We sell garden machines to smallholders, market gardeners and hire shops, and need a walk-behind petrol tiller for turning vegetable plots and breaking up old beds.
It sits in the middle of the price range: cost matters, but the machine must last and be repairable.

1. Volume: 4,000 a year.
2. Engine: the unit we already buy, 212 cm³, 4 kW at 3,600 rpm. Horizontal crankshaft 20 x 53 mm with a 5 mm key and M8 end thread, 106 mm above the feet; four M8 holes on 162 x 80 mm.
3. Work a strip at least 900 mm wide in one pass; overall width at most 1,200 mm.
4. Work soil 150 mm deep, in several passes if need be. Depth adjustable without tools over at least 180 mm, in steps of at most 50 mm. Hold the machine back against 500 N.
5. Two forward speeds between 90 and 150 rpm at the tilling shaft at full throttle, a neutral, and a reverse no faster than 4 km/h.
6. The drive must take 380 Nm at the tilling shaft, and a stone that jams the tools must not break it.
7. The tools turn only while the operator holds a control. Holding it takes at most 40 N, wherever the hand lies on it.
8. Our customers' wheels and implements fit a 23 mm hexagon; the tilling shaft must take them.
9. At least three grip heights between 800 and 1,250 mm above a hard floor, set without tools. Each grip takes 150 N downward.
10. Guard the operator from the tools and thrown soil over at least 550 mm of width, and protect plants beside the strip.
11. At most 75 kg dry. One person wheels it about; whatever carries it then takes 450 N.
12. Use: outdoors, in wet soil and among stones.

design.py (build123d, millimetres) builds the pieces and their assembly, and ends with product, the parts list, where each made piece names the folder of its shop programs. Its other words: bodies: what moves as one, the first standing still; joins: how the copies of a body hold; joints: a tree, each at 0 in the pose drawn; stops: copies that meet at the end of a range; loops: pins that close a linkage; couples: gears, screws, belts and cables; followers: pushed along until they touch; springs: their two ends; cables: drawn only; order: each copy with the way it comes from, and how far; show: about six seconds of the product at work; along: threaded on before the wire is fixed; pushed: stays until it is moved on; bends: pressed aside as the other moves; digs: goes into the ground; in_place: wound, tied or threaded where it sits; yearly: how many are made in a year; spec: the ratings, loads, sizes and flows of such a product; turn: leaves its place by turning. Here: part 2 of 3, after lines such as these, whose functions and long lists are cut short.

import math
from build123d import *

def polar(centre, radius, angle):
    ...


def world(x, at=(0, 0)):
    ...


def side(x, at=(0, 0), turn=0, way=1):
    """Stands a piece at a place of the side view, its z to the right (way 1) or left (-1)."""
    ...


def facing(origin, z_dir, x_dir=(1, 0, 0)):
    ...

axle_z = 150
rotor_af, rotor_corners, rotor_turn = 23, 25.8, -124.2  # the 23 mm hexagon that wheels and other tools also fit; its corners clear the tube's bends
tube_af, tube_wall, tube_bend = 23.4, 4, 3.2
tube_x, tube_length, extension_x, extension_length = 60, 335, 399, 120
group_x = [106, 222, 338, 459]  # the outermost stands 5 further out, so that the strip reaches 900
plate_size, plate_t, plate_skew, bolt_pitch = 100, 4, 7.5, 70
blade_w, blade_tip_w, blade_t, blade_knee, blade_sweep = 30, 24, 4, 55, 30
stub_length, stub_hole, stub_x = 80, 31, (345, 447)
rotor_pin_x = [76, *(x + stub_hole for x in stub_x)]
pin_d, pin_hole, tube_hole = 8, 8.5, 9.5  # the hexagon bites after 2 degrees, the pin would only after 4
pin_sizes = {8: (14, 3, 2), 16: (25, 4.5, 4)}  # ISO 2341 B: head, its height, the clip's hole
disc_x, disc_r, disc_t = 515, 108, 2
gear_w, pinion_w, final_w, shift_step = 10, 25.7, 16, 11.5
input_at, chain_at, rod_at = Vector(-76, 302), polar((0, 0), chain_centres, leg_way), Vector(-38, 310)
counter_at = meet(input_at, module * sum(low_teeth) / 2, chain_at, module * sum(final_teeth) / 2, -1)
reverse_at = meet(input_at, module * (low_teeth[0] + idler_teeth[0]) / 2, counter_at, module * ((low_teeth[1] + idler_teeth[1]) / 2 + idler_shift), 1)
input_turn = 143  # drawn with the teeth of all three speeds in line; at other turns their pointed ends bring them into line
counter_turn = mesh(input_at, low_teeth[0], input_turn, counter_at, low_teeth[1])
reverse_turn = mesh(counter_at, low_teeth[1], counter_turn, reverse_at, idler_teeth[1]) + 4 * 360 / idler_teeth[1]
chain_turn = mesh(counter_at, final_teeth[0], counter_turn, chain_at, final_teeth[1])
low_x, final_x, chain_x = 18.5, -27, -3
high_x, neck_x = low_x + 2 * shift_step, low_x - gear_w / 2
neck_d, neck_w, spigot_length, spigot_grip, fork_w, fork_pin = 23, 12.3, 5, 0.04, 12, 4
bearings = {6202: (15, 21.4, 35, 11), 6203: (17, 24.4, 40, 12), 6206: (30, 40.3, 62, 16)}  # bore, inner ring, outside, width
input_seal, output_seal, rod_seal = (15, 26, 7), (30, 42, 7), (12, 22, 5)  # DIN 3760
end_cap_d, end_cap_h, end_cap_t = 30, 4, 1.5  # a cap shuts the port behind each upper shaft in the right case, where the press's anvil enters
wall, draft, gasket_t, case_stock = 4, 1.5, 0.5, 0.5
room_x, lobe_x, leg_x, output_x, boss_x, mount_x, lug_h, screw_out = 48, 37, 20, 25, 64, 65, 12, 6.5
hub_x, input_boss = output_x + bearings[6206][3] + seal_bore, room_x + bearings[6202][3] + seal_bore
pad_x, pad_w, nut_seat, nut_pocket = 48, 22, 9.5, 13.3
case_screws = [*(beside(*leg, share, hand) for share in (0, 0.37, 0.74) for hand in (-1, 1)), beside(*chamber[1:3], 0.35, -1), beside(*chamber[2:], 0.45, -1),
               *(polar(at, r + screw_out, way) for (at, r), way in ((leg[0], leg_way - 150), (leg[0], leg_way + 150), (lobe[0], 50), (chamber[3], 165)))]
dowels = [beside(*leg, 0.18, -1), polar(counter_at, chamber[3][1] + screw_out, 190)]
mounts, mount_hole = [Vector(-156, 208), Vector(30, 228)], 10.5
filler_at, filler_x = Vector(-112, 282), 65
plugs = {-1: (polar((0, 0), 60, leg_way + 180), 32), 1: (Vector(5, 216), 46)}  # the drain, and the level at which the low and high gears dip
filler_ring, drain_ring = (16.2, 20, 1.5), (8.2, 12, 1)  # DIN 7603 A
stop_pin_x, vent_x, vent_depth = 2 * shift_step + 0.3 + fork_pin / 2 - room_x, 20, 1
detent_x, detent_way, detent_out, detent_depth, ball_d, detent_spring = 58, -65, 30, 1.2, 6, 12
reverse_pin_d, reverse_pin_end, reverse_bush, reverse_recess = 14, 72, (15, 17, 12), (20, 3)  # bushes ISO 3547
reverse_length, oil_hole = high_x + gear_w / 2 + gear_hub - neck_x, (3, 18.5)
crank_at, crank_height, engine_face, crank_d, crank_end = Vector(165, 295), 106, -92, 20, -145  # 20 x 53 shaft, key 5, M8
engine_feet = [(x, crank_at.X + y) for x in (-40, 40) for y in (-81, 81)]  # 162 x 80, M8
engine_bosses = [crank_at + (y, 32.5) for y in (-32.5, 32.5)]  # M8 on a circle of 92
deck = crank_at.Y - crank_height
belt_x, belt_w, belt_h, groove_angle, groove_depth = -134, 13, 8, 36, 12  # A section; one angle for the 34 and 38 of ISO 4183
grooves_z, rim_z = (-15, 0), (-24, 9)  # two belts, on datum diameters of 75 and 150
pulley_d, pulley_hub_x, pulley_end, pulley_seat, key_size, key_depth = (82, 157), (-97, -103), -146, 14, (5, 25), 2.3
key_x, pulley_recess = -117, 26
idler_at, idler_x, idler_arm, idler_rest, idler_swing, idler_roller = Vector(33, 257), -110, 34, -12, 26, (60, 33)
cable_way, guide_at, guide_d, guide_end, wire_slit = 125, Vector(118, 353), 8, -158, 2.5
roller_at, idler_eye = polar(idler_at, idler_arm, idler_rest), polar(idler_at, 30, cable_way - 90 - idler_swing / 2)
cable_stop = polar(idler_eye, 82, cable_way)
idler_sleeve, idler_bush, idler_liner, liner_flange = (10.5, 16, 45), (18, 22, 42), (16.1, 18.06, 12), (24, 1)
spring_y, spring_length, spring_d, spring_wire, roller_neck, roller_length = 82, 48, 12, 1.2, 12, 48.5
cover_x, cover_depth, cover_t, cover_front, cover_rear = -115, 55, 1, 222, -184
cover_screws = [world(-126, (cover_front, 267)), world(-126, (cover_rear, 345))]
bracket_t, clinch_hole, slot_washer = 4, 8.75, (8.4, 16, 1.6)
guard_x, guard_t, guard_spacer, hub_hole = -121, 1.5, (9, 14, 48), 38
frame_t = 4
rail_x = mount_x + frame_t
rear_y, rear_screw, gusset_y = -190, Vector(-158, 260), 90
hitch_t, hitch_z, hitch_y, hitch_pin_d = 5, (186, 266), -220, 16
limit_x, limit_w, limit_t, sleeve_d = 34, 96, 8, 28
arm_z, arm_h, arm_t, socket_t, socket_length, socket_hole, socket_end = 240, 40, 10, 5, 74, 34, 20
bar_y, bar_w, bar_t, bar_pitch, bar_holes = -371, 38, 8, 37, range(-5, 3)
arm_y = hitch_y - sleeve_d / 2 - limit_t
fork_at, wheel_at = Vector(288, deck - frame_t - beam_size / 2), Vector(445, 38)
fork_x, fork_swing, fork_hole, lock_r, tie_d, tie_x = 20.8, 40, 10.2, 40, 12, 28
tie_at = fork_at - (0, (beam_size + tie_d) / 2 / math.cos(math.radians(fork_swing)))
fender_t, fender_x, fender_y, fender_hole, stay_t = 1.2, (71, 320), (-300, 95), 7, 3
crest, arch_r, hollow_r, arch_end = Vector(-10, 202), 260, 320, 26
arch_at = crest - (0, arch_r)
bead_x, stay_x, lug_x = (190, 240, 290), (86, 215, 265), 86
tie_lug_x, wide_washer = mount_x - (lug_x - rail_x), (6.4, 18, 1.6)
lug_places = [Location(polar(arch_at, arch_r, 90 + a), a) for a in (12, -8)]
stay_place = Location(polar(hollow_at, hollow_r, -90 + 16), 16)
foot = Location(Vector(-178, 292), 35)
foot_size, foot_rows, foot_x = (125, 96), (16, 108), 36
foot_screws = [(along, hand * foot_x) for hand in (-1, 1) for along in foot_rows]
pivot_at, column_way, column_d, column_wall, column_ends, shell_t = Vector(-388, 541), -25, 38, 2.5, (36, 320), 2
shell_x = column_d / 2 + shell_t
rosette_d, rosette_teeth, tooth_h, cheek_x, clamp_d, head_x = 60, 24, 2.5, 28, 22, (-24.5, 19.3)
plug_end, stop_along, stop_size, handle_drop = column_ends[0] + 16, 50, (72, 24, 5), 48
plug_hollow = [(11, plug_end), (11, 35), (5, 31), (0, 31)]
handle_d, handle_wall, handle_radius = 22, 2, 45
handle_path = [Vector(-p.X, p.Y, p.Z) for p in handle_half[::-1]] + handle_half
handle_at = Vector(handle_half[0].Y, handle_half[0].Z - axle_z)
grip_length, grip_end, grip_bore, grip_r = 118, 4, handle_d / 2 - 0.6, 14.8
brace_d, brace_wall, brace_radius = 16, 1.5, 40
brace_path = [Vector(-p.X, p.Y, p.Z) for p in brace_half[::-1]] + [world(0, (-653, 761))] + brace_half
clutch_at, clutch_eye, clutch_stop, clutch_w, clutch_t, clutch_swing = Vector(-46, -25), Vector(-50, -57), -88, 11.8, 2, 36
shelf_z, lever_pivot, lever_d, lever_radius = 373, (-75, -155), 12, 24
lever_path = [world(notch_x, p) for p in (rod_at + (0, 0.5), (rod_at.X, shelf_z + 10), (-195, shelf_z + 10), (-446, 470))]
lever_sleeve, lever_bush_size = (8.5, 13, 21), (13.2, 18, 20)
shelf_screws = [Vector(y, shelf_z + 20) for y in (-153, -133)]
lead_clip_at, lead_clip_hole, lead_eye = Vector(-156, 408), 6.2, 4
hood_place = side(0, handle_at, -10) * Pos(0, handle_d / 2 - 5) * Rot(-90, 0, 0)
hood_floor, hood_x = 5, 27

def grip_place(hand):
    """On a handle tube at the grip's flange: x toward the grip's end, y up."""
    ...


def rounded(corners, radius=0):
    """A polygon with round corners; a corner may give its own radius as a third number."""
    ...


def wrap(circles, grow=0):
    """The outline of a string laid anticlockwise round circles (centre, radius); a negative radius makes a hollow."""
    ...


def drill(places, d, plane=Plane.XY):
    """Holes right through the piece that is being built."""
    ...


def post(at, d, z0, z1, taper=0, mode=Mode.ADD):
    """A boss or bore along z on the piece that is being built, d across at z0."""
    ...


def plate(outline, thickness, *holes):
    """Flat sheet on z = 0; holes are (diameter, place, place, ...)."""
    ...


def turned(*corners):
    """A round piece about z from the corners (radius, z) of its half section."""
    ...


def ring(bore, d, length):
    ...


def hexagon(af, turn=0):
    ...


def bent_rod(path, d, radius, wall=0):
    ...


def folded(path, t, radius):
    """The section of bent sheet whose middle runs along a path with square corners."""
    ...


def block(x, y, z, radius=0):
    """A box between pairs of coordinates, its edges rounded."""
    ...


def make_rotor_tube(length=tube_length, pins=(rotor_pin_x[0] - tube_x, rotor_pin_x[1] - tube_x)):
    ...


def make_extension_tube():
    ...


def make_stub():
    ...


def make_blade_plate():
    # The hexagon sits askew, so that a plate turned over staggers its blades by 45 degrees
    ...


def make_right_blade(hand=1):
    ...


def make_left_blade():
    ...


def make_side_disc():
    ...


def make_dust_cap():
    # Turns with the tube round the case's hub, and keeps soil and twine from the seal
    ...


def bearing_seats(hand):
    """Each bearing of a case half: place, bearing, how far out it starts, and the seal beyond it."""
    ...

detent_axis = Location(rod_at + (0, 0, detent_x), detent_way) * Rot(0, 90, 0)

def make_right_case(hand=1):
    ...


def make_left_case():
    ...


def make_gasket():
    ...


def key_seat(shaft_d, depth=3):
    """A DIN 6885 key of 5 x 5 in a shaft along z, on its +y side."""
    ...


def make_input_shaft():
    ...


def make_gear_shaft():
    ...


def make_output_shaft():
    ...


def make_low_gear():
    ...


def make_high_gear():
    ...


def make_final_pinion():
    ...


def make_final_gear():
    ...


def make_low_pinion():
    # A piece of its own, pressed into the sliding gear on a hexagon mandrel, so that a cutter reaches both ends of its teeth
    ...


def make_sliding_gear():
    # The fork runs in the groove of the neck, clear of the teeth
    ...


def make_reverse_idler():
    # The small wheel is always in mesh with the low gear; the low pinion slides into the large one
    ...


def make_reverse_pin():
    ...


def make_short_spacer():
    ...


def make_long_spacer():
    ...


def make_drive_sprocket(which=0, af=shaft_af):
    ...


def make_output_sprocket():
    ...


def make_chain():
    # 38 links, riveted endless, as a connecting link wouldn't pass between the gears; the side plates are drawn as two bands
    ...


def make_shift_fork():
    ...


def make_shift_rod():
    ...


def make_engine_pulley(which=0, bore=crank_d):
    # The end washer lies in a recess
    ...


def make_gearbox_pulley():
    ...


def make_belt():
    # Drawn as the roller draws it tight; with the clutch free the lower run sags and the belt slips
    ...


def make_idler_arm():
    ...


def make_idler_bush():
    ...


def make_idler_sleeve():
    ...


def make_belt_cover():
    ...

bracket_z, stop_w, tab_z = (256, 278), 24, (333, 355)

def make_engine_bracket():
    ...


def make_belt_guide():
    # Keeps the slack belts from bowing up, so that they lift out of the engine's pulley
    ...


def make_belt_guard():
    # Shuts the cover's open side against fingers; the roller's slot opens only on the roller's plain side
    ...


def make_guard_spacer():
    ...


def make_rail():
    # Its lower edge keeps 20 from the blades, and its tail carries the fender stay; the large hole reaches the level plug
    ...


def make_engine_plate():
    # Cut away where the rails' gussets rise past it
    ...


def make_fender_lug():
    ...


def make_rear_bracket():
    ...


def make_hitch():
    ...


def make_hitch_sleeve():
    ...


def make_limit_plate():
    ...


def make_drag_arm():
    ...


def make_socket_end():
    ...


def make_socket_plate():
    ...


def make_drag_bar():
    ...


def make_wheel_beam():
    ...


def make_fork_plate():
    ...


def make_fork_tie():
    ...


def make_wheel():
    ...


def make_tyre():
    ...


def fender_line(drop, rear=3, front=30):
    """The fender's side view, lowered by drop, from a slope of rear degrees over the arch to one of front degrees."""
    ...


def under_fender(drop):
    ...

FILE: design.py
def fender_form(inset=0):
    """What lies under the fender's upper face, or under its lower face."""
    x, (rear, front), bead_r = fender_x[1] - inset, fender_y, 14
    with BuildLine() as bead:
        add(fender_line(bead_r - 3, 9, 10))
        JernArc(polar(arch_at, arch_r - bead_r + 3, 80), polar((0, 0), 1, -10), 70, -22)
    with BuildPart() as form:
        extrude(rounded([(10, rear + inset), (x, rear + inset), (x, front - inset), (10, front - inset)], 36 - inset), 300, dir=(0, 0, 1))
        add(under_fender(inset), mode=Mode.INTERSECT)
        fillet(ShapeList(e for f in form.faces() if abs(f.normal_at().Z) < 0.01 for e in f.edges() if min(v.Z for v in e.vertices()) > 110), 6 - inset)
        for across in bead_x:
            path = Plane.YZ.offset(across) * bead.wire()
            with BuildSketch(Plane(path @ 0, (path % 0).cross(Vector(-1, 0, 0)), path % 0)):
                Circle(bead_r - inset)
            sweep(path=path)
    return form.part


fender_holes = [(lug_x, place) for place in lug_places] + [(x, stay_place) for x in stay_x]


def on_fender(x, place, drop=0):
    """A frame on the fender's upper face, or drop below it, with z standing out of it."""
    return side(x) * place * Pos(0, -drop) * Rot(-90, 0, 0)

def make_right_fender():
    inner, outer = fender_x
    with BuildPart() as piece:
        add(fender_form())
        add([fender_form(fender_t), under_fender(9)], mode=Mode.SUBTRACT)
        plan = rounded([(inner, -206), (116, -206), (124, -310, 0), (outer + 5, -310, 0), (outer + 5, 105, 0), (125, 105, 0), (125, 55), (inner, 55)], 8)
        extrude(plan, 300, dir=(0, 0, 1), mode=Mode.INTERSECT)
        with Locations(*(Pos(0, 0, -axle_z) * on_fender(x, place) for x, place in fender_holes)):
            Cylinder(fender_hole / 2, 8, mode=Mode.SUBTRACT)
    return piece.part


def make_left_fender():
    return make_right_fender().mirror(Plane.YZ)


def make_fender_stay():
    # Carries both fenders from below, and is screwed to the rails
    with BuildPart() as piece:
        extrude(Plane.XZ * folded([(-32, -stay_t / 2), (26, -stay_t / 2), (26, -22)], stay_t, stay_t), stay_x[-1] + 16, both=True)
        drill([(0, hand * x) for x in (tie_lug_x, *stay_x) for hand in (-1, 1)], fender_hole)
    return piece.part


# Column and handlebar
def make_column_foot():
    length, width = foot_size
    return plate(rounded([(0, -width / 2), (length, -width / 2), (length, width / 2), (0, width / 2)], 8), frame_t, (9, *foot_screws), (8, (length / 2, 0)))


def on_column(along, above=0):
    return polar(polar(pivot_at, along, column_way), above, column_way + 90)


shell_outline = [(-162, 255), (-90, 255), on_column(338, shell_x), on_column(150, shell_x), on_column(150, -shell_x), on_column(234, -shell_x)]


def shell_form(inset=0):
    """What lies inside a column shell's outer face, or inside its inner face."""
    with BuildPart() as form:
        with BuildSketch():
            add(rounded(shell_outline, 20.5))
            if inset:
                offset(amount=-inset)
        extrude(amount=shell_x - inset)
        fillet(form.edges().group_by(Axis.Z)[-1], 19 - inset)
        with BuildSketch(Plane.XY.offset(shell_x - inset)):
            with Locations(*(on_column(along, -7) for along in (268, 286, 304))):
                SlotOverall(17 - inset, 9 - inset, rotation=90 + column_way / 2)
        extrude(amount=1.5, taper=45)
    return form.part


def make_right_shell():
    with BuildPart() as piece:
        add(shell_form())
        add(shell_form(shell_t), mode=Mode.SUBTRACT)
        split(bisect_by=Plane(foot * Rot(-90, 0, 0)))
        split(bisect_by=Plane(on_column(195), z_dir=polar((0, 0), 1, column_way)))
    return piece.part


def make_left_shell():
    with BuildPart() as piece:
        add(make_right_shell().mirror(Plane.XY))
        drill(shelf_screws, clinch_hole)
        drill([lead_clip_at], lead_clip_hole)
    return piece.part


def make_column_tube():
    return ring(column_d - 2 * column_wall, column_d, column_ends[1] - column_ends[0])


def make_handle_stop():
    # Straddles the column from below; the cheeks' tails meet it when the loosened handle drops
    width, depth, t = stop_size
    return plate(rounded([(-width / 2, -depth), (width / 2, -depth), (width / 2, -4), (-width / 2, -4)], 2), t, (column_d + 0.2, (0, 0)))


def face_teeth():
    """A ring of teeth on z = 0, one on the x axis; half way up, teeth and gaps are equally wide."""
    half, lean = 90 / rosette_teeth, 20
    grow = (tooth_h / 2 + 0.1) * math.tan(math.radians(lean))
    with BuildPart() as teeth:
        with BuildSketch():
            with PolarLocations(0, rosette_teeth):
                Polygon(*(polar(polar((0, 0), r, hand * half), grow, hand * (90 + half)) for r, hand in ((20, -1), (29, -1), (29, 1), (20, 1))), align=None)
        extrude(amount=tooth_h, taper=lean)
    return teeth.part


def column_head_casting():
    (left, right), plug, shoulder = head_x, column_d / 2 - column_wall - 0.3, column_ends[0]
    with BuildPart() as piece:
        add(turned((0, left), (20, left), (20, 0, 1), (rosette_d / 2, 0), (rosette_d / 2, right), (19, right), (16, right - 9, 4), (0, right - 9)))
        add(face_teeth().moved(Pos(0, 0, right)))
        add(Rot(0, 90, 0) * turned((0, 10), (9, 10), (14, 17), (14, 31), (column_d / 2 - 1, 31), (column_d / 2 - 1, shoulder), (plug, shoulder), (plug, plug_end),
                                   *plug_hollow))
    return piece.part


def make_column_head():
    with BuildPart() as piece:
        add(column_head_casting())
        drill([(0, 0)], 12.5)
    return piece.part


rosette_back = head_x[1] + tooth_h + 0.2 - cheek_x


def rosette_casting():
    with BuildPart() as piece:
        post((0, 0), rosette_d, 0, rosette_back)
        post((0, 0), clamp_d, 0, 10)
        add(face_teeth().moved(Pos(0, 0, rosette_back) * Rot(180, 0, 0)))
    return piece.part


def make_rosette():
    with BuildPart() as piece:
        add(rosette_casting())
        drill([(0, 0)], 12)
    return piece.part


def make_handle_cheek():
    seat = handle_at - pivot_at
    with BuildSketch() as outline:
        add(wrap([((0, 0), 29), (seat + (6, 11), 5), (seat + (4, -12), 5), ((-14, -56), 3), ((8, -34), 4)]))
        with Locations(seat):
            Circle(handle_d / 2 + 0.1, mode=Mode.SUBTRACT)
    return plate(outline.sketch, frame_t, (clamp_d + 0.4, (0, 0)), (10, (-14, -38)))


def make_handlebar():
    with BuildPart() as piece:
        add(bent_rod(handle_path, handle_d, handle_radius, handle_wall))
        with Locations(hood_place * Pos(0, 0, hood_floor)):
            Cylinder(3.8 / 2, 8, mode=Mode.SUBTRACT)
    return piece.part


def make_brace():
    with BuildPart() as piece:
        add(bent_rod(brace_path, brace_d, brace_radius, brace_wall))
        with Locations(*(grip_place(hand) * Rot(0, 90, 0) for hand in (-1, 1))):
            Cylinder(handle_d / 2, 300, mode=Mode.SUBTRACT)
    return piece.part


def hood_form(inset=0):
    """What lies inside the hood's outer face, or inside its inner face; x forward."""
    with BuildPart() as form:
        with BuildSketch(Plane.XZ):
            add(rounded([(-55, -20), (105, -20), (102, 22, 7), (38, 50, 7), (12, 64, 7), (-40, 39, 7), (-53, 8, 7)]))
            if inset:
                offset(amount=-inset)
        extrude(amount=50, both=True)
        extrude(Plane.YZ * rounded([(inset - hood_x - 0.5, -10), (hood_x + 0.5 - inset, -10), (hood_x - 3 - inset, 70), (inset + 3 - hood_x, 70)]), 120, both=True, mode=Mode.INTERSECT)
        fillet([e for f in form.faces() if abs(f.normal_at().Y) > 0.9 for e in f.edges() if e.center().Z > -5], 5 - inset)
        split(bisect_by=Plane.XY)
        post((0, 0), 13 + 2 * inset, hood_floor + 2.5 - inset, 70, -1.5, Mode.SUBTRACT)
        if not inset:
            for k in range(5):  # steps across the rear slope
                y, z = -42.5 - 2.1 * k, 33 - 5 * k
                extrude(Pos(0, 0, z - 5) * rounded([(y - 1.9, -18), (y + 2, -18), (y + 2, 18), (y - 1.9, 18)]), 4.8, dir=(0, 0, 1), taper=3)
            extrude(rounded([(-61, -21), (-52, -21), (-52, 21), (-61, 21)], 2), 2.5, dir=(0, 0, 1), taper=3)  # lip
    return form.part


def make_hood():
    with BuildPart() as piece:
        add(hood_form())
        add(hood_form(2.5), mode=Mode.SUBTRACT)
        drill([(0, 0)], 5.2)
        for hand in (-1, 1):  # notches for the handlebar and the clamp
            with BuildSketch(Plane.XZ.offset(hand * hood_x)):
                with Locations((0, hood_floor - handle_d / 2)):
                    Circle(14)
                with Locations((63, -6)):
                    Circle(rosette_d / 2 + 1.5)
            extrude(amount=6, both=True, mode=Mode.SUBTRACT)
        with Locations((104, 0, -5)):
            Cylinder(22, 20, rotation=(0, 90, 0), mode=Mode.SUBTRACT)
    return piece.part


def make_grip():
    r = grip_r
    with BuildPart() as piece:
        add(turned((grip_bore, 0), (20, 0, 1), (20, 4, 1), (r, 8, 3), (r, 17, 1), (r - 1.2, 19, 1), (r, 21, 1), (r, 106, 3), (16.5, 111, 2), (16.5, grip_length, 2),
                   (1.5, grip_length), (1.5, grip_length - grip_end), (grip_bore, grip_length - grip_end)))
        with BuildSketch(*(Plane(polar((0, 0, 36 + 11 * (k % 2)), r - 1, 60 * k + 30), (0, 0, 1), polar((0, 0), 1, 60 * k + 30)) for k in range(6))):  # staggered oval dimples
            with Locations(*((23 * row, 0) for row in range(3))):
                Ellipse(10, 4.5)
        extrude(amount=1.5, mode=Mode.SUBTRACT)
    return piece.part


def clutch_bracket_blank():
    z, t = (clutch_w + clutch_t) / 2, clutch_t
    with BuildPart() as piece:
        extrude(Plane.XZ * folded([(0, -z), (clutch_stop + t / 2, -z), (clutch_stop + t / 2, z), (0, z)], t, t), 100, both=True)
        outline = rounded([(clutch_stop - 1, -68), (clutch_stop + 8, -68), (-36, -74, 4), (-28, -40, 10), (-30, -9.3, 2), (-64, -9.3, 2), (clutch_stop + 8, -38, 2), (clutch_stop - 1, -38)])
        extrude(outline, 20, both=True, mode=Mode.INTERSECT)
        drill([clutch_at], 8.2)
        add(block((clutch_stop - 1, clutch_stop + t + 1), (-80, clutch_eye.Y), (-wire_slit / 2, wire_slit / 2)), mode=Mode.SUBTRACT)  # lets the wire in
    return piece.part


def make_clutch_bracket():
    with BuildPart() as piece:
        add(clutch_bracket_blank())
        drill([(clutch_eye.Y, 0)], 6, Plane.YZ)
    return piece.part


clutch_outline = [(clutch_at, 10), ((-62, -18), 6.9), (clutch_eye, 8), ((-8, -122), -52), ((65, -138), 8), ((-2, -126), 68), ((-26, -44), -10)]


def make_clutch_lever():
    half = clutch_w / 2 - 0.3
    with BuildPart() as piece:
        extrude(wrap(clutch_outline), half, taper=1)
        extrude(-wrap(clutch_outline, -2.6).moved(Pos(0, 0, half)).face(), half - 1.5, taper=1, mode=Mode.SUBTRACT)
        for at, d in ((clutch_at, 13.4), (clutch_eye, 10)):
            post(at, d + 2.4, 0, half, 1)
        mirror(about=Plane.XY)
        drill([clutch_at], 8.3)
        drill([clutch_eye], 6)
        fan = [(0, -wire_slit / 2), (0, wire_slit / 2), polar((0, wire_slit / 2), 12, 185 - clutch_swing), (-12, -wire_slit / 2)]
        extrude(Pos(clutch_eye) * rounded(fan), half, both=True, mode=Mode.SUBTRACT)  # the wire leaves straight over the whole swing
    return piece.part


def make_lever_bracket():
    t, rear, screw = bracket_t, cover_rear + cover_t, cover_screws[1]
    z = shelf_z - t / 2
    with BuildPart() as piece:
        extrude(Plane.XZ.offset(163) * folded([(-106, z), (-shell_x - t / 2, z), (-shell_x - t / 2, shelf_z + 29)], t, t), 40, dir=(0, 1, 0))
        extrude(Plane.YZ.offset(-106) * folded([(-160, z), (rear + t / 2, z), (rear + t / 2, tab_z[0])], t, t), 48, dir=(1, 0, 0))
        add(block((screw.X - 12, -100), (rear, rear + t), tab_z))
        drill([lever_pivot], 8.5)
        drill(shelf_screws, 6.6, Plane.YZ)
        drill([(screw.X, screw.Z - axle_z)], clinch_hole, Plane.XZ)
    return piece.part


def make_gear_lever():
    return bent_rod(lever_path, lever_d, lever_radius)


def make_lever_bush():
    return ring(*lever_bush_size)


def make_lever_sleeve():
    return ring(*lever_sleeve)


def make_knob():
    return turned((lever_d / 2 - 0.4, 0), (9, 0, 1), (12, 50, 4), (4, 50), (3.5, 48), (0, 48), (0, 42), (lever_d / 2 - 0.4, 42))

# The engine, a bought unit: its outside only, drawn about the crank's axis
def make_engine_block():
    with BuildPart() as piece:
        with BuildSketch(Plane.YZ.offset(engine_face + 8)):
            add(rounded([(-78, -88), (76, -88), (88, 30), (60, 72), (-40, 76), (-90, 10)], 20))
        extrude(amount=135)
        fillet(piece.edges().group_by(Axis.X)[0], 8)
        add(block((-55, 55), (-93, 93), (-crank_height, 16 - crank_height)))
        add(block((-50, 50), (-66, 66), (-95, -80)))
        add([block((x - 16, x + 16), (y - 16, y + 16), (16 - crank_height, -60)) for x in (-40, 40) for y in (-86, 86)], mode=Mode.SUBTRACT)
        add(Rot(0, 90, 0) * turned((0, engine_face), (56, engine_face), (60, engine_face + 10), (0, engine_face + 10)))
        with Locations(Rot(-25, 0, 0)):  # barrel, fins and rocker cover
            add([block((-30, 34), (-205, -60), (-28, 26), 6), block((-22, 40), (-230, -200), (-26, 26), 8)])
            add([block((-42, 44), (-y - 3, -y), (-36, 36)) for y in range(96, 200, 11)])
        add([block((x - 10, x + 10), (y - 12, y + 12), (50, 92)) for x in (-66, 36) for y in (-20, 48)])
        add([block((-40, -5), (-160, -120), (80, 128)), block((25, 110), (-150, -110), (70, 104), 6), block((70, 112), (-152, -108), (50, 120), 8)])
        with Locations(*((x, y - crank_at.X, -crank_height) for x, y in engine_feet)):
            Cylinder(4.5, 34, mode=Mode.SUBTRACT)
        with Locations(Pos(engine_face, 0, 0) * Rot(0, 90, 0)):
            Cylinder(12.55, 80, mode=Mode.SUBTRACT)
        with Locations(*(Pos(engine_face, *tuple(at - crank_at)[:2]) * Rot(0, 90, 0) for at in engine_bosses)):
            Cylinder(4, 36, mode=Mode.SUBTRACT)
    return piece.part


def make_crankshaft():
    with BuildPart() as piece:
        add(turned((4, crank_end), (crank_d / 2 - 0.01, crank_end), (crank_d / 2 - 0.01, pulley_hub_x[0]), (12.5, pulley_hub_x[0]), (12.5, engine_face + 39.8), (0, engine_face + 39.8),
                   (0, crank_end + 22), (4, crank_end + 22)))
        add(Pos(0, 0, key_x) * key_seat(crank_d), mode=Mode.SUBTRACT)
    return piece.part


def make_fan_shroud():
    # On the engine's far side
    with BuildPart() as piece:
        add(turned((0, 51), (88, 51), (88, 112, 14), (76, 114), (70, 150, 12), (0, 150)))
        with Locations((0, 0, 150)):
            with PolarLocations(46, 18):
                Box(22, 5, 6, mode=Mode.SUBTRACT)
        with Locations((40, 72, 132)):  # starter handle
            Cylinder(9, 60, rotation=(0, 90, -30))
    return piece.part


def make_fuel_tank():
    with BuildPart() as piece:
        with BuildSketch(Plane.XY.offset(146)) as seam:
            with Locations((15, 22)):
                RectangleRounded(240, 130, 26)
        extrude(amount=44, taper=12)
        extrude(-seam.sketch.face(), 54, taper=10)
        fillet(piece.edges().group_by(Axis.Z)[0] + piece.edges().group_by(Axis.Z)[-1], 15)
        extrude(offset(seam.sketch, 5, mode=Mode.PRIVATE), 1.5, both=True)
    return piece.part


def make_fuel_cap():
    return turned((0, 0), (28, 0), (28, 7, 4), (0, 8))


def make_muffler():
    with BuildPart() as piece:
        add([block((-108, 12), (-178, -62), (128, 184), 12), block((-106, -48), (-176, -64), (110, 150), 10)])
        add([block((-110, 14), (-180, -60), (z, z + 3)) for z in (142, 162)])
        add(block((-54, -15), (-190, -170), (138, 167), 5))  # a deflector turns the exhaust to the left, away from driver and cables
        add(block((-60, -20), (-188, -180.5), (142, 163), 3), mode=Mode.SUBTRACT)
    return piece.part


def make_muffler_guard():
    x0, x1, y0, y1, z0, z1 = -122, 26, -192, -50, 114, 194
    with BuildPart() as piece:
        for k, y in enumerate(range(y0 + 12, y1, 16)):
            add(bent_rod([(x0, y, z1 - 22 if k % 7 else z0), (x0, y, z1), (x1, y, z1), (x1, y, z1 - 22 if k % 7 else z0 + 30)], 3, 8))
        for z in range(z0 + 4, z1 - 10, 15):
            add(bent_rod([(x0 - 2, y1, z), (x0 - 2, y0, z), *([(x1 + 2, y0, z), (x1 + 2, y1, z)] if z > 140 else [(-48, y0, z)])], 3, 8))
        add([bent_rod([(x, y0 + 2, z1 - 22), (x, y0 + 2, z1 - 2), (x, y1, z1 - 2)], 3, 8) for x in range(x0 + 18, x1 - 10, 16)])
        add([block((x - 6, x + 6), (-126, -114), (184, z1 - 2)) for x in (-88, -8)])
    return piece.part


def make_air_filter():
    with BuildPart() as piece:
        add(block((45, 140), (-168, -70), (120, 188), 10))
        add(Pos(92, -122, 188) * turned((0, 0), (20, 0), (18, 3), (5, 4), (4, 14), (0, 14)))
        add(block((80, 104), (-123, -121), (195, 203)))
    return piece.part


# Standard parts and bought controls
nut_sizes = {6: (10, 4, 5.2, 7), 8: (13, 5.3, 6.8, 9.2), 10: (16, 6.4, 8.4, 11.4), 16: (22, 7)}  # flats, head, nut, lock nut


def hex_head(af, height):
    with BuildPart() as head:
        extrude(hexagon(af), height)
        add(turned((0, 0), (af / 2, 0), (af * 0.58, af * 0.062), (af * 0.58, height - af * 0.062), (af / 2, height), (0, height)), mode=Mode.INTERSECT)
    return head.part


def make_bolt(d, length):
    with BuildPart() as piece:
        add(hex_head(*nut_sizes[d][:2]))
        post((0, 0), d, 0, -length)
    return piece.part


def make_nut(d, lock=True):
    af, _, height, top = nut_sizes[d]
    with BuildPart() as piece:
        add(hex_head(af, height))
        if lock:
            add(turned((0, height), (af * 0.47, height), (af * 0.4, top), (0, top)))
        drill([(0, 0)], d)
    return piece.part


def make_thin_nut():
    with BuildPart() as piece:
        add(hex_head(10, 3))
        drill([(0, 0)], 6)
    return piece.part


def make_cap_screw(d, length, head, height, shoulder=None):
    """A socket screw; with shoulder (diameter, length), one to ISO 7379."""
    with BuildPart() as piece:
        post((0, 0), head, 0, height)
        post((0, 0), d, 0, -length - (shoulder[1] if shoulder else 0))
        if shoulder:
            post((0, 0), shoulder[0] - 0.03, 0, -shoulder[1])
        extrude(hexagon(head / 2).moved(Pos(0, 0, height / 2)), height, mode=Mode.SUBTRACT)
    return piece.part


def at_clip(d, length, grip):
    """The clip's hole lies just beyond the grip."""
    return Pos(0, 0, -grip - 0.5 - pin_sizes[d][2] / 2)


def make_clevis_pin(d, length, grip):
    head, height, hole = pin_sizes[d]
    with BuildPart() as piece:
        add(turned((0, -length), (d / 2 - 1, -length), (d / 2, 1 - length), (d / 2, 0), (head / 2, 0), (head / 2, height, 1), (0, height)))
        drill([(0, at_clip(d, length, grip).position.Z)], hole, Plane.YZ)
    return piece.part


def make_clip(d):
    """An R-clip: the straight leg goes through the pin, and the waved leg hugs it."""
    k, wire, slope = d / 8, 0.9 * pin_sizes[d][2], math.radians(35)
    r = (d + wire) / 2
    crest, waist = r / math.cos(slope), 0.9 * r
    low = crest - waist * math.tan(slope)
    return bent_rod([(-r - 8 * k, 0), (r + 20 * k, 0), (r + 20 * k, 11 * k), (r + 9 * k, 11 * k), (waist, low), (0, crest), (-waist, low), (-r - 8 * k, 9 * k)], wire, 3 * k)


def make_inner_ring(bearing):
    bore, d, _, w = bearings[bearing]
    return ring(bore, d, w)


def make_outer_ring(bearing):
    _, bore, d, w = bearings[bearing]
    r, rim = bore / 2 + 0.05, d / 2 - 3
    return turned((r, 0.3), (rim, 0.3), (rim, 0), (d / 2, 0), (d / 2, w), (rim, w), (rim, w - 0.3), (r, w - 0.3))


def make_end_cap():
    r = end_cap_d / 2
    return turned((0, 0), (r, 0), (r, end_cap_h - 0.5), (r - 0.5, end_cap_h), (r - end_cap_t, end_cap_h), (r - end_cap_t, end_cap_t), (0, end_cap_t))


def make_clamp_lever():
    with BuildPart() as piece:
        add(turned((0, -20), (clamp_d / 2, -20, 2), (clamp_d / 2, 0), (6, 0), (6, 64), (0, 64)))
        add(bent_rod([(0, 0, -15), (0, 0, -33), (54, 0, -33)], 10, 10))
    return piece.part


def collar(x0, x1, d):
    """A slit collar round the handle tube, with ears below for an M5 screw."""
    middle = (x0 + x1) / 2
    with BuildPart() as piece:
        add(Rot(0, 90, 0) * turned((handle_d / 2, x0), (d / 2, x0, 1.5), (d / 2, x1, 1.5), (handle_d / 2, x1)))
        add(block((middle - 6, middle + 6), (-31, -11.5), (-6, 6), 1))
        add(block((x0, x1), (-40, 0), (-1, 1)), mode=Mode.SUBTRACT)
        post((middle, collar_screw), 5.5, 0, 6, mode=Mode.SUBTRACT)
        post((middle, collar_screw), 5, 0, -6, mode=Mode.SUBTRACT)
    return piece.part


collar_x, collar_screw, clip_eye = (-14, -62), -25, 15


def make_stop_switch():
    with BuildPart() as piece:
        add(collar(collar_x[0] - 11, collar_x[0] + 11, 38))
        add(Pos(collar_x[0], 0, 0) * Rot(-60, 0, 0) * turned((0, 13), (10, 13), (10, 25, 3), (0, 26)))
    return piece.part


throttle_at = Vector(-58, 25)


def make_throttle_body():
    with BuildPart() as piece:
        add([collar(collar_x[1] - 8, collar_x[1] + 8, handle_d + 6), block((-98, -52), (12, 32), (-2, 13), 4)])
        post(throttle_at, 26, -2, 13)
        post(throttle_at, 8, -8, 0)
        post(throttle_at, 13, -10, -7.2)
    return piece.part


def make_throttle_lever():
    with BuildPart() as piece:
        extrude(wrap([((0, 0), 11), ((26, 16), 4)]).moved(Pos(0, 0, -7)), 4.8)
        add(Pos(24, 16) * Rot(0, 0, 8) * block((0, 30), (-2, 3), (-12, 6), 2))
        drill([(0, 0)], 8.1)
    return piece.part


def make_cable_clip():
    with BuildPart() as piece:
        add([ring(handle_d - 0.2, handle_d + 2.2, 14), Pos(0, -clip_eye) * ring(5, 7.4, 14)])
        add(block((-8, 8), (0, 15), (0, 14)), mode=Mode.SUBTRACT)
    return piece.part


def make_lead_clip():
    with BuildPart() as piece:
        add(turned((0, -6), (2.6, -6), (3.5, -shell_t), (3, -shell_t), (3, 0), (5, 0), (5, 1.2), (0, 1.2)))
        add(block((-1.8, 1.8), (-4, 4), (-7, 0)), mode=Mode.SUBTRACT)  # leaves two barbed legs
        add(Pos(-3, 0, lead_eye) * Rot(0, 90, 0) * ring(4, 6.4, 6))
    return piece.part


def make_roller_core():
    neck, end = roller_neck / 2, roller_length
    return turned((4.1, 0), (neck, 0), (neck, 11.3), (10, 11.3), (10, 12.8), (7, 12.8), (7, end - 2.3), (10, end - 2.3), (10, end), (4.1, end))


def make_idler_liner():
    (bore, d, length), (flange, t) = idler_liner, liner_flange
    return turned((bore / 2, 0), (flange / 2, 0), (flange / 2, t), (d / 2, t), (d / 2, length), (bore / 2, length))


adjuster_z, spring_reach = (-14, 11, 23), 47


def make_cable_adjuster():
    """A hollow M6 screw on the bracket's face at z = 0; the sheath ends in its head."""
    tip, neck, top = adjuster_z
    with BuildPart() as piece:
        add([turned((0, tip), (3, tip), (3, neck), (4, neck), (4, top), (0, top)), Pos(0, 0, neck) * hex_head(8, 4)])
        drill([(0, 0)], 3)
        post((0, 0), 5.4, neck + 2, top, mode=Mode.SUBTRACT)
    return piece.part


def make_cable_spring():
    """From the hole that it hangs in along z; the coils are drawn as one body"""
    with BuildPart() as piece:
        with Locations((0, 0, 7), (0, 0, spring_reach - 7)):
            Torus(6.75, 1.25, rotation=(90, 0, 0))
        post((0, 0), 16, 13.5, spring_reach - 13.5)
    return piece.part


def make_clinch_nut():
    return turned((3, -0.9), (clinch_hole / 2, -0.9), (clinch_hole / 2, 0), (5.5, 0), (5.5, 4), (3, 4))


hands = (-1, 1)
rotor_groups = [(hand, x, rotor_turn + plate_skew + 45 * (1 - k % 2), k % 2) for hand in hands for k, x in enumerate(group_x)]
blade_hands = [(-1, 1, -1, 1), (-1, -1, 1, 1), (1, 1, -1, -1), (-1, -1, 1, 1)]  # the way each blade of a group is bent
blades = [(bent, side(hand * x + (plate_t + blade_t) / 2 * (-1) ** k, turn=turn + 90 * k)) for (hand, x, turn, _), ways in zip(rotor_groups, 2 * blade_hands) for k, bent in enumerate(ways)]
blade_bolts = [side(hand * x, polar((0, 0), bolt_pitch / 2**0.5, turn + 45 + 90 * k), way=-1) for hand, x, turn, _ in rotor_groups for k in range(4)]
rotor_pins = [side(hand * x, turn=rotor_turn) * Pos(0, tube_af / 2 + tube_wall) * Rot(-90, 0, 0) for hand in hands for x in rotor_pin_x]
fender_screws = [(on_fender(hand * x, place, -0.1), 0.1 + fender_t + (stay_t if place is stay_place else frame_t + 0.3)) for hand in hands for x, place in fender_holes]
stay_screws = [on_fender(hand * tie_lug_x, stay_place, fender_t + stay_t) * Rot(180, 0, 0) for hand in hands]
idler_place, lead_clip_place = side(-rail_x, idler_at, way=-1), side(-shell_x, lead_clip_at, way=-1)
detent_place = side(0) * detent_axis
ball_out = 7.9
foot_place = side(0) * foot * Rot(-90, 0, 0)
cover_places = [facing(screw, (0, way, 0)) for screw, way in zip(cover_screws, (1, -1))]
drag_pin = side(-arm_t / 2 - socket_t, (bar_y, arm_z), way=-1)
lock_pin = side(-fork_x - frame_t, fork_at + (lock_r, 0), -90, -1)
hitch_pin = Pos(world(0, (hitch_y, hitch_z[1])))
rotor_pin_size, drag_pin_size = (pin_d, 40, tube_af + 2 * tube_wall), (pin_d, 26, arm_t + 2 * socket_t)
lock_pin_size, hitch_pin_size = (pin_d, 55, 2 * (fork_x + frame_t)), (hitch_pin_d, 90, hitch_z[1] - hitch_z[0])
lever_place = Pos(*lever_pivot, axle_z + shelf_z)
knob_way = (lever_path[-1] - lever_path[-2]).normalized()
clip_way = [(handle_path[1] - handle_path[2]).normalized(), (handle_path[4] - handle_path[3]).normalized()]
clip_places = [facing(start + way * along, way, way.cross(Vector(0, 0, -1))) for start, way, along in zip(handle_path[2:4], clip_way, (85, 135))]
up, over = Pos(0, 0, axle_z), Rot(180, 0, 0)
cable_up = Vector(0, 1, 0).rotate(Axis.X, cable_way)
spring_place = facing(world(idler_x, idler_eye), cable_up)
adjusters = [grip_place(-1) * Pos(clutch_stop, clutch_eye.Y) * Rot(0, -90, 0), facing(world(idler_x, cable_stop) + cable_up * bracket_t, cable_up)]

if __name__ == "__main__":
    engine, left_grip, right_grip = Pos(world(0, crank_at)), grip_place(-1), grip_place(1)
    seats = {b: [side(hand * x, at, way=hand) for hand in hands for at, bearing, x, _ in bearing_seats(hand) if bearing == b] for b in bearings}
    inner, outer = {b: make_inner_ring(b) for b in bearings}, {b: make_outer_ring(b) for b in bearings}
    nut = {d: make_nut(d) for d in (6, 8, 10)}
    tube, extension, stub, disc, blade_plate = make_rotor_tube(), make_extension_tube(), make_stub(), make_side_disc(), make_blade_plate()
    left_blade, right_blade, blade_bolt = make_left_blade(), make_right_blade(), make_bolt(10, 25)
    rotor_pin, clip = make_clevis_pin(*rotor_pin_size), make_clip(pin_d)
    gear_shaft, belt, key, case_screw = make_gear_shaft(), make_belt(), key_seat(6), make_cap_screw(6, 25, 10, 6)
    short_m6, long_m6, short_m8 = make_bolt(6, 12), make_bolt(6, 16), make_bolt(8, 16)
    rail, lug, fork_plate, cheek, grip, clinch = make_rail(), make_fender_lug(), make_fork_plate(), make_handle_cheek(), make_grip(), make_clinch_nut()
    blade_grip = plate_t / 2 + blade_t
    assembly = Compound(children=[
        side(0) * make_right_case(),  # Right case-1
        side(0) * make_left_case(),  # Left case-1
        side(-gasket_t / 2) * make_gasket(),  # Gasket-1
        *[side(-10, at) * turned((0, 0), (3, 0), (3, 20), (0, 20)) for at in dowels],  # Case dowel
        *[side(-lug_h, at, way=-1) * case_screw for at in case_screws],  # Case screw
        *[place * outer[6202] for place in seats[6202]],  # Input bearing outer
        *[place * inner[6202] for place in seats[6202]],  # Input bearing inner
        *[place * outer[6203] for place in seats[6203]],  # Gear bearing outer
        *[place * inner[6203] for place in seats[6203]],  # Gear bearing inner
        *[place * outer[6206] for place in seats[6206]],  # Output bearing outer
        *[place * inner[6206] for place in seats[6206]],  # Output bearing inner
        side(-input_boss, input_at) * ring(*input_seal),  # Input seal-1
        *[side(hand * hub_x, way=-hand) * ring(*output_seal) for hand in hands],  # Output seal
        side(-room_x, rod_at, way=-1) * ring(*rod_seal),  # Rod seal-1
        *[side(boss_x, at, way=-1) * make_end_cap() for at in (input_at, counter_at, chain_at)],  # End cap
        side(filler_x, filler_at) * ring(*filler_ring),  # Filler ring-1
        side(filler_x + filler_ring[2], filler_at) * make_bolt(16, 12),  # Filler plug-1
        *[side(hand * x, at, way=hand) * ring(*drain_ring) for hand, (at, x) in plugs.items()],  # Drain ring
        side(-plugs[-1][1] - drain_ring[2], plugs[-1][0], way=-1) * make_bolt(8, 12),  # Drain plug-1
        side(plugs[1][1] + drain_ring[2], plugs[1][0]) * make_bolt(8, 12),  # Level plug-1
        side(0, input_at, input_turn) * make_input_shaft(),  # Input shaft-1
        side(0, input_at, input_turn) * make_sliding_gear(),  # Sliding gear-1
        side(low_x, input_at, input_turn, -1) * make_low_pinion(),  # Low pinion-1
        side(0, counter_at, counter_turn) * gear_shaft,  # Gear shaft-1
        side(0, chain_at, chain_turn) * gear_shaft,  # Gear shaft-2
        side(-high_x, counter_at, counter_turn, -1) * make_high_gear(),  # High gear-1
        side(low_x, counter_at, counter_turn) * make_low_gear(),  # Low gear-1
        side((gear_w + pinion_w) / 2 - high_x, counter_at, counter_turn) * make_final_pinion(),  # Final pinion-1
        side(final_x, chain_at, chain_turn) * make_final_gear(),  # Final gear-1
        side(final_x - final_w / 2, chain_at, way=-1) * make_short_spacer(),  # Short spacer-1
        *[side(low_x + way * gear_w / 2, at, way=way) * make_long_spacer() for at, way in ((counter_at, -1), (counter_at, 1), (chain_at, 1))],  # Long spacer
        side(neck_x, reverse_at, reverse_turn) * make_reverse_idler(),  # Reverse idler-1
        *[side(neck_x + z, reverse_at) * ring(*reverse_bush) for z in (reverse_recess[1], reverse_length - reverse_bush[2])],  # Reverse bush
        side(neck_x, reverse_at) * make_reverse_pin(),  # Reverse pin-1

        side(chain_x, chain_at, chain_turn) * make_drive_sprocket(),  # Drive sprocket-1
        side(chain_x, turn=rotor_turn) * make_output_sprocket(),  # Output sprocket-1
        side(chain_x) * make_chain(),  # Chain-1
        side(0, turn=rotor_turn) * make_output_shaft(),  # Output shaft-1
        side(0, rod_at) * make_shift_rod(),  # Shift rod-1
        side(0, rod_at) * make_shift_fork(),  # Shift fork-1
        Pos(world(0, rod_at - (0, 11))) * ring(fork_pin - 1.6, fork_pin, 22),  # Fork pin-1
        Pos(world(stop_pin_x, rod_at - (0, 13))) * ring(fork_pin - 1.6, fork_pin, 26),  # Stop pin-1
        detent_place * Pos(0, 0, ball_out) * Sphere(ball_d / 2),  # Detent ball-1
        detent_place * Pos(0, 0, detent_out - 8 - detent_spring) * ring(4, 6, detent_spring),  # Detent spring-1
        detent_place * Pos(0, 0, detent_out) * turned((0, 0), (4, 0), (4, -7.4), (3.4, -8), (0, -8)),  # Detent screw-1
        *[side(hand * tube_x, turn=rotor_turn, way=hand) * tube for hand in hands],  # Rotor tube
        *[side(hand * tube_x, way=hand) * make_dust_cap() for hand in hands],  # Dust cap
        *[side(hand * extension_x, turn=rotor_turn, way=hand) * extension for hand in hands],  # Extension tube
        *[side(hand * x, turn=rotor_turn, way=hand) * stub for hand in hands for x in stub_x],  # Stub
        *[side(hand * disc_x, way=hand) * disc for hand in hands],  # Side disc
        *[side(hand * x, turn=turn, way=1 if odd else -1) * Pos(0, 0, -plate_t / 2) * blade_plate for hand, x, turn, odd in rotor_groups],  # Blade plate
        *[place * left_blade for hand, place in blades if hand < 0],  # Left blade
        *[place * right_blade for hand, place in blades if hand > 0],  # Right blade
        *[place * Pos(0, 0, blade_grip) * blade_bolt for place in blade_bolts],  # Blade bolt
        *[place * over * Pos(0, 0, blade_grip) * nut[10] for place in blade_bolts],  # Blade nut
        *[place * rotor_pin for place in rotor_pins],  # Rotor pin
        *[place * at_clip(*rotor_pin_size) * clip for place in rotor_pins],  # Rotor clip
        *[side(x) * rail for x in (-rail_x, mount_x)],  # Rail
        Pos(world(0, (0, deck - frame_t))) * make_engine_plate(),  # Engine plate-1
        side(0, (0, fork_at.Y)) * make_wheel_beam(),  # Wheel beam-1
        *[on_fender(hand * rail_x, place, fender_t + 0.3 + frame_t) * Rot(0, 0, -90 * hand) * lug for hand in hands for place in lug_places],  # Fender lug
        *[on_fender(hand * mount_x, stay_place, fender_t) * Rot(0, 0, 90 * hand) * lug for hand in hands],  # Fender lug
        up * make_rear_bracket(),  # Rear bracket-1
        up * make_hitch(),  # Hitch-1
        side(-rail_x - frame_t, mounts[0], way=-1) * make_bolt(10, 160),  # Rear mount bolt-1
        side(-rail_x, mounts[1], way=-1) * make_bolt(10, 160),  # Front mount bolt-1
        *[side(x, at) * nut[10] for x, at in zip((rail_x + frame_t, rail_x), mounts)],  # Mount nut
        side(rail_x + frame_t, rear_screw) * make_bolt(8, 20),  # Rear screw-1
        *[side(hand * mount_x, rear_screw, way=-hand) * nut[8] for hand in hands],  # Rear nut
        engine * make_engine_block(),  # Engine block-1
        side(0, crank_at) * make_crankshaft(),  # Crankshaft-1
        side(0, crank_at) * make_fan_shroud(),  # Fan shroud-1
        engine * make_fuel_tank(),  # Fuel tank-1
        engine * Pos(45, 22, 190) * make_fuel_cap(),  # Fuel cap-1
        engine * make_muffler(),  # Muffler-1
        engine * make_muffler_guard(),  # Muffler guard-1
        engine * make_air_filter(),  # Air filter-1
        *[Pos(world(x, (y, deck - frame_t))) * over * ring(*slot_washer) for x, y in engine_feet],  # Engine washer
        *[Pos(world(x, (y, deck - frame_t - slot_washer[2]))) * over * make_bolt(8, 35) for x, y in engine_feet],  # Engine bolt
        *[Pos(world(x, (y, deck + 16))) * nut[8] for x, y in engine_feet],  # Engine nut
        side(belt_x, crank_at) * make_engine_pulley(),  # Engine pulley-1
        side(belt_x, input_at, input_turn) * make_gearbox_pulley(),  # Gearbox pulley-1
        side(key_x, crank_at) * Pos(0, crank_d / 2 - 3) * key,  # Key-1
        side(key_x, input_at, input_turn) * Pos(0, pulley_seat / 2 - 3) * key,  # Key-2
        side(pulley_end, crank_at, way=-1) * ring(8.4, 23, 4),  # Crank washer-1
        side(pulley_end - 4, crank_at, way=-1) * make_bolt(8, 20),  # Crank screw-1
        side(pulley_end, input_at, way=-1) * ring(6.4, 17, 3),  # Pulley washer-1
        side(pulley_end - 3, input_at, way=-1) * short_m6,  # Pulley screw-1
        *[side(belt_x + z) * belt for z in grooves_z],  # Belt
        side(idler_x - frame_t / 2, idler_at) * make_idler_arm(),  # Idler arm-1
        idler_place * Pos(0, 0, (idler_sleeve[2] - idler_bush[2]) / 2) * make_idler_bush(),  # Idler bush-1
        *[idler_place * place * make_idler_liner() for place in (Pos(0, 0, 0.5), Pos(0, 0, idler_sleeve[2] - 0.5) * over)],  # Idler liner
        idler_place * make_idler_sleeve(),  # Idler sleeve-1
        idler_place * Pos(0, 0, idler_sleeve[2]) * ring(10.5, 20, 2),  # Idler washer-1
        idler_place * Pos(0, 0, idler_sleeve[2] + 2) * make_bolt(10, 65),  # Idler pivot-1
        side(-mount_x, idler_at) * nut[10],  # Idler nut-1
        side(idler_x - frame_t / 2, roller_at, way=-1) * make_roller_core(),  # Roller core-1
        side(belt_x + rim_z[1], roller_at, way=-1) * ring(14.1, *idler_roller),  # Idler roller-1
        side(idler_x - frame_t / 2 - roller_length, roller_at, way=-1) * make_bolt(8, 65),  # Roller bolt-1
        side(idler_x + frame_t / 2, roller_at) * nut[8],  # Roller nut-1
        Pos(world(idler_x, (spring_y, deck))) * ring(spring_d - 2 * spring_wire, spring_d, spring_length),  # Return spring-1
        spring_place * make_cable_spring(),  # Cable spring-1
        *[place * make_cable_adjuster() for place in adjusters],  # Cable adjuster
        *[place * make_thin_nut() for place in adjusters],  # Adjuster nut
        side(engine_face) * make_engine_bracket(),  # Engine bracket-1
        side(engine_face, guide_at, way=-1) * make_belt_guide(),  # Belt guide-1
        side(guard_x - guard_t) * make_belt_guard(),  # Belt guard-1
        side(guard_x, rear_screw) * make_guard_spacer(),  # Guard spacer-1
        side(guard_x - guard_t, rear_screw, way=-1) * make_bolt(8, 70),  # Guard screw-1
        *[side(engine_face - bracket_t, at, way=-1) * ring(*slot_washer) for at in engine_bosses],  # Bracket washer
        *[side(engine_face - bracket_t - slot_washer[2], at, way=-1) * short_m8 for at in engine_bosses],  # Bracket screw
        side(cover_x) * make_belt_cover(),  # Belt cover-1
        *[place * ring(*wide_washer) for place in cover_places],  # Cover washer
        *[place * Pos(0, 0, wide_washer[2]) * short_m6 for place in cover_places],  # Cover screw
        *[place * over * Pos(0, 0, cover_t + bracket_t) * clinch for place in cover_places],  # Clinch nut
        *[side(shell_t - shell_x, at) * clinch for at in shelf_screws],  # Clinch nut
        up * make_left_fender(),  # Left fender-1
        up * make_right_fender(),  # Right fender-1
        on_fender(0, stay_place, fender_t) * make_fender_stay(),  # Fender stay-1
        *[place * ring(*wide_washer) for place, _ in fender_screws],  # Fender washer
        *[place * Pos(0, 0, wide_washer[2]) * long_m6 for place, _ in fender_screws],  # Fender screw
        *[place * over * Pos(0, 0, depth) * nut[6] for place, depth in fender_screws],  # Fender nut
        *[place * long_m6 for place in stay_screws],  # Stay screw
        *[place * over * Pos(0, 0, stay_t + frame_t) * nut[6] for place in stay_screws],  # Stay nut
        Pos(world(0, (hitch_y, hitch_z[0] + hitch_t))) * make_hitch_sleeve(),  # Hitch sleeve-1
        hitch_pin * make_clevis_pin(*hitch_pin_size),  # Hitch pin-1
        hitch_pin * at_clip(*hitch_pin_size) * over * make_clip(hitch_pin_d),  # Hitch clip-1
        facing(world(-limit_w / 2, (arm_y + limit_t, arm_z)), (0, -1, 0)) * make_limit_plate(),  # Limit plate-1
        *[facing(world(hand * limit_x, (rear_y - hitch_t - 60, arm_z)), (0, -1, 0)) * make_bolt(10, 60) for hand in hands],  # Limit screw
        *[facing(world(hand * limit_x, (arm_y, arm_z)), (0, -1, 0)) * make_nut(10, False) for hand in hands],  # Limit nut
        side(-arm_t / 2, (arm_y, arm_z), 180) * make_drag_arm(),  # Drag arm-1
        *[side(x, (bar_y + socket_hole, arm_z), 180) * make_socket_plate() for x in (-arm_t / 2 - socket_t, arm_t / 2)],  # Socket plate
        side(-arm_t / 2, (bar_y - bar_w / 2 - 0.5, arm_z), 180) * make_socket_end(),  # Socket end-1
        side(-bar_t / 2, (bar_y, arm_z)) * make_drag_bar(),  # Drag bar-1
        drag_pin * make_clevis_pin(*drag_pin_size),  # Drag pin-1
        drag_pin * at_clip(*drag_pin_size) * clip,  # Drag clip-1
        *[side(x, fork_at) * fork_plate for x in (-fork_x - frame_t, fork_x)],  # Fork plate
        side(0, tie_at) * make_fork_tie(),  # Fork tie-1
        *[side(-fork_x - frame_t, at, way=-1) * make_cap_screw(8, 13, 16, 7, (10, 50)) for at in (fork_at, wheel_at)],  # Fork screw
        *[side(50 - fork_x - frame_t, at) * nut[8] for at in (fork_at, wheel_at)],  # Fork nut
        lock_pin * make_clevis_pin(*lock_pin_size),  # Lock pin-1
        lock_pin * at_clip(*lock_pin_size) * clip,  # Lock clip-1
        side(0, wheel_at) * make_wheel(),  # Wheel-1
        side(0, wheel_at) * make_tyre(),  # Tyre-1
        foot_place * Pos(0, 0, -frame_t) * make_column_foot(),  # Column foot-1
        *[foot_place * Pos(at) * make_bolt(8, 20) for at in foot_screws],  # Foot screw
        *[foot_place * Pos(at) * over * Pos(0, 0, nut_seat) * Rot(0, 0, 30) * nut[8] for at in foot_screws],  # Foot nut
        side(0) * make_left_shell(),  # Left shell-1
        side(0) * make_right_shell(),  # Right shell-1
        side(0, on_column(column_ends[0]), column_way) * Rot(0, 90, 0) * make_column_tube(),  # Column tube-1
        side(0, pivot_at, column_way) * make_column_head(),  # Column head-1
        side(0, on_column(stop_along), column_way) * Rot(0, 90, 0) * make_handle_stop(),  # Handle stop-1
        lead_clip_place * make_lead_clip(),  # Lead clip-1
        up * make_lever_bracket(),  # Lever bracket-1
        *[side(-shell_x - bracket_t, at, way=-1) * short_m6 for at in shelf_screws],  # Shelf screw
        Pos() * make_gear_lever(),  # Gear lever-1
        lever_place * Pos(0, 0, 0.5) * make_lever_bush(),  # Lever bush-1
        lever_place * make_lever_sleeve(),  # Lever sleeve-1
        lever_place * Pos(0, 0, lever_sleeve[2]) * ring(8.4, 16, 1.6),  # Lever washer-1
        lever_place * Pos(0, 0, lever_sleeve[2] + 1.6) * make_bolt(8, 40),  # Lever pivot-1
        lever_place * over * Pos(0, 0, bracket_t) * nut[8],  # Lever nut-1
        facing(lever_path[-1] - knob_way * 42, knob_way) * make_knob(),  # Knob-1
        Pos() * make_handlebar(),  # Handlebar-1
        Pos() * make_brace(),  # Brace-1
        *[side(x, pivot_at) * cheek for x in (-cheek_x - frame_t, cheek_x)],  # Handle cheek
        side(cheek_x, pivot_at, column_way + 180 / rosette_teeth) * make_rosette(),  # Rosette-1
        side(head_x[0], pivot_at, -105) * make_clamp_lever(),  # Clamp lever-1
        hood_place * make_hood(),  # Hood-1
        hood_place * Pos(0, 0, hood_floor + 2.5) * make_cap_screw(4.8, 13, 9.5, 3.7),  # Hood screw-1
        *[place * Rot(0, 90, 0) * grip for place in (left_grip, right_grip)],  # Grip
        left_grip * make_clutch_bracket(),  # Clutch bracket-1
        left_grip * make_clutch_lever(),  # Clutch lever-1
        left_grip * Pos(clutch_at) * Pos(0, 0, clutch_w / 2 + 2) * make_cap_screw(6, 11, 13, 5.5, (8, 16)),  # Clutch pivot-1
        left_grip * Pos(clutch_at) * over * Pos(0, 0, 14 - clutch_w / 2) * nut[6],  # Clutch nut-1
        left_grip * make_stop_switch(),  # Stop switch-1
        right_grip * make_throttle_body(),  # Throttle body-1
        right_grip * Pos(throttle_at) * make_throttle_lever(),  # Throttle lever-1
        *[place * Pos(x, collar_screw, 6) * make_cap_screw(5, 12, 8.5, 5) for place, x in zip((left_grip, right_grip), collar_x)],  # Collar screw
        *[place * make_cable_clip() for place in clip_places],  # Cable clip
    ])


def made(material, finish, *names, **more):
    return {name: {"folder": name.lower().replace(" ", "_"), "material": material, "finish": finish, **more} for name in names}


def bought(what, *names, **more):
    return {name: {"bought": what, **more} for name in names}


def copies(name, *numbers):
    """The copies with these numbers; one number stands for all up to it."""
    return [f"{name}-{n}" for n in (numbers if len(numbers) > 1 else range(1, numbers[0] + 1))]


def put(way, travel, *names):
    return {"put": [n if n[0] == "@" or n[-1].isdigit() else n + "-1" for n in names], "from": list(way), "travel": travel}


def group(name, first, *steps):
    return {"group": name, "steps": [{"put": [first]}, *steps]}


def hinge(name, on, at, axis=(-1, 0, 0), **more):
    return {"name": name, "type": "hinge", "on": on, "moves": name, "at": at, "axis": axis, **more}


def slide(name, on, at, axis, span, **more):
    return {**hinge(name, on, at, axis, range=span, **more), "type": "slide"}


def way_of(place, direction=(0, 0, 1)):
    return (place * Pos(direction)).position - place.position


def thread(d, pitch, start, end, male=True):
    return {"male": male, "d": d, "pitch": pitch, "from": start, "to": end}


def shoulder_screw(d, length, shoulder, *names):
    size = {6: 1, 8: 1.25}[d], (0, 0, -shoulder), (0, 0, -shoulder - length)
    return bought(f"shoulder screw ISO 7379 {d + 2} x {shoulder}, M{d}", *names, material="steel", finish="zinc steel", threads=[thread(d, *size)])
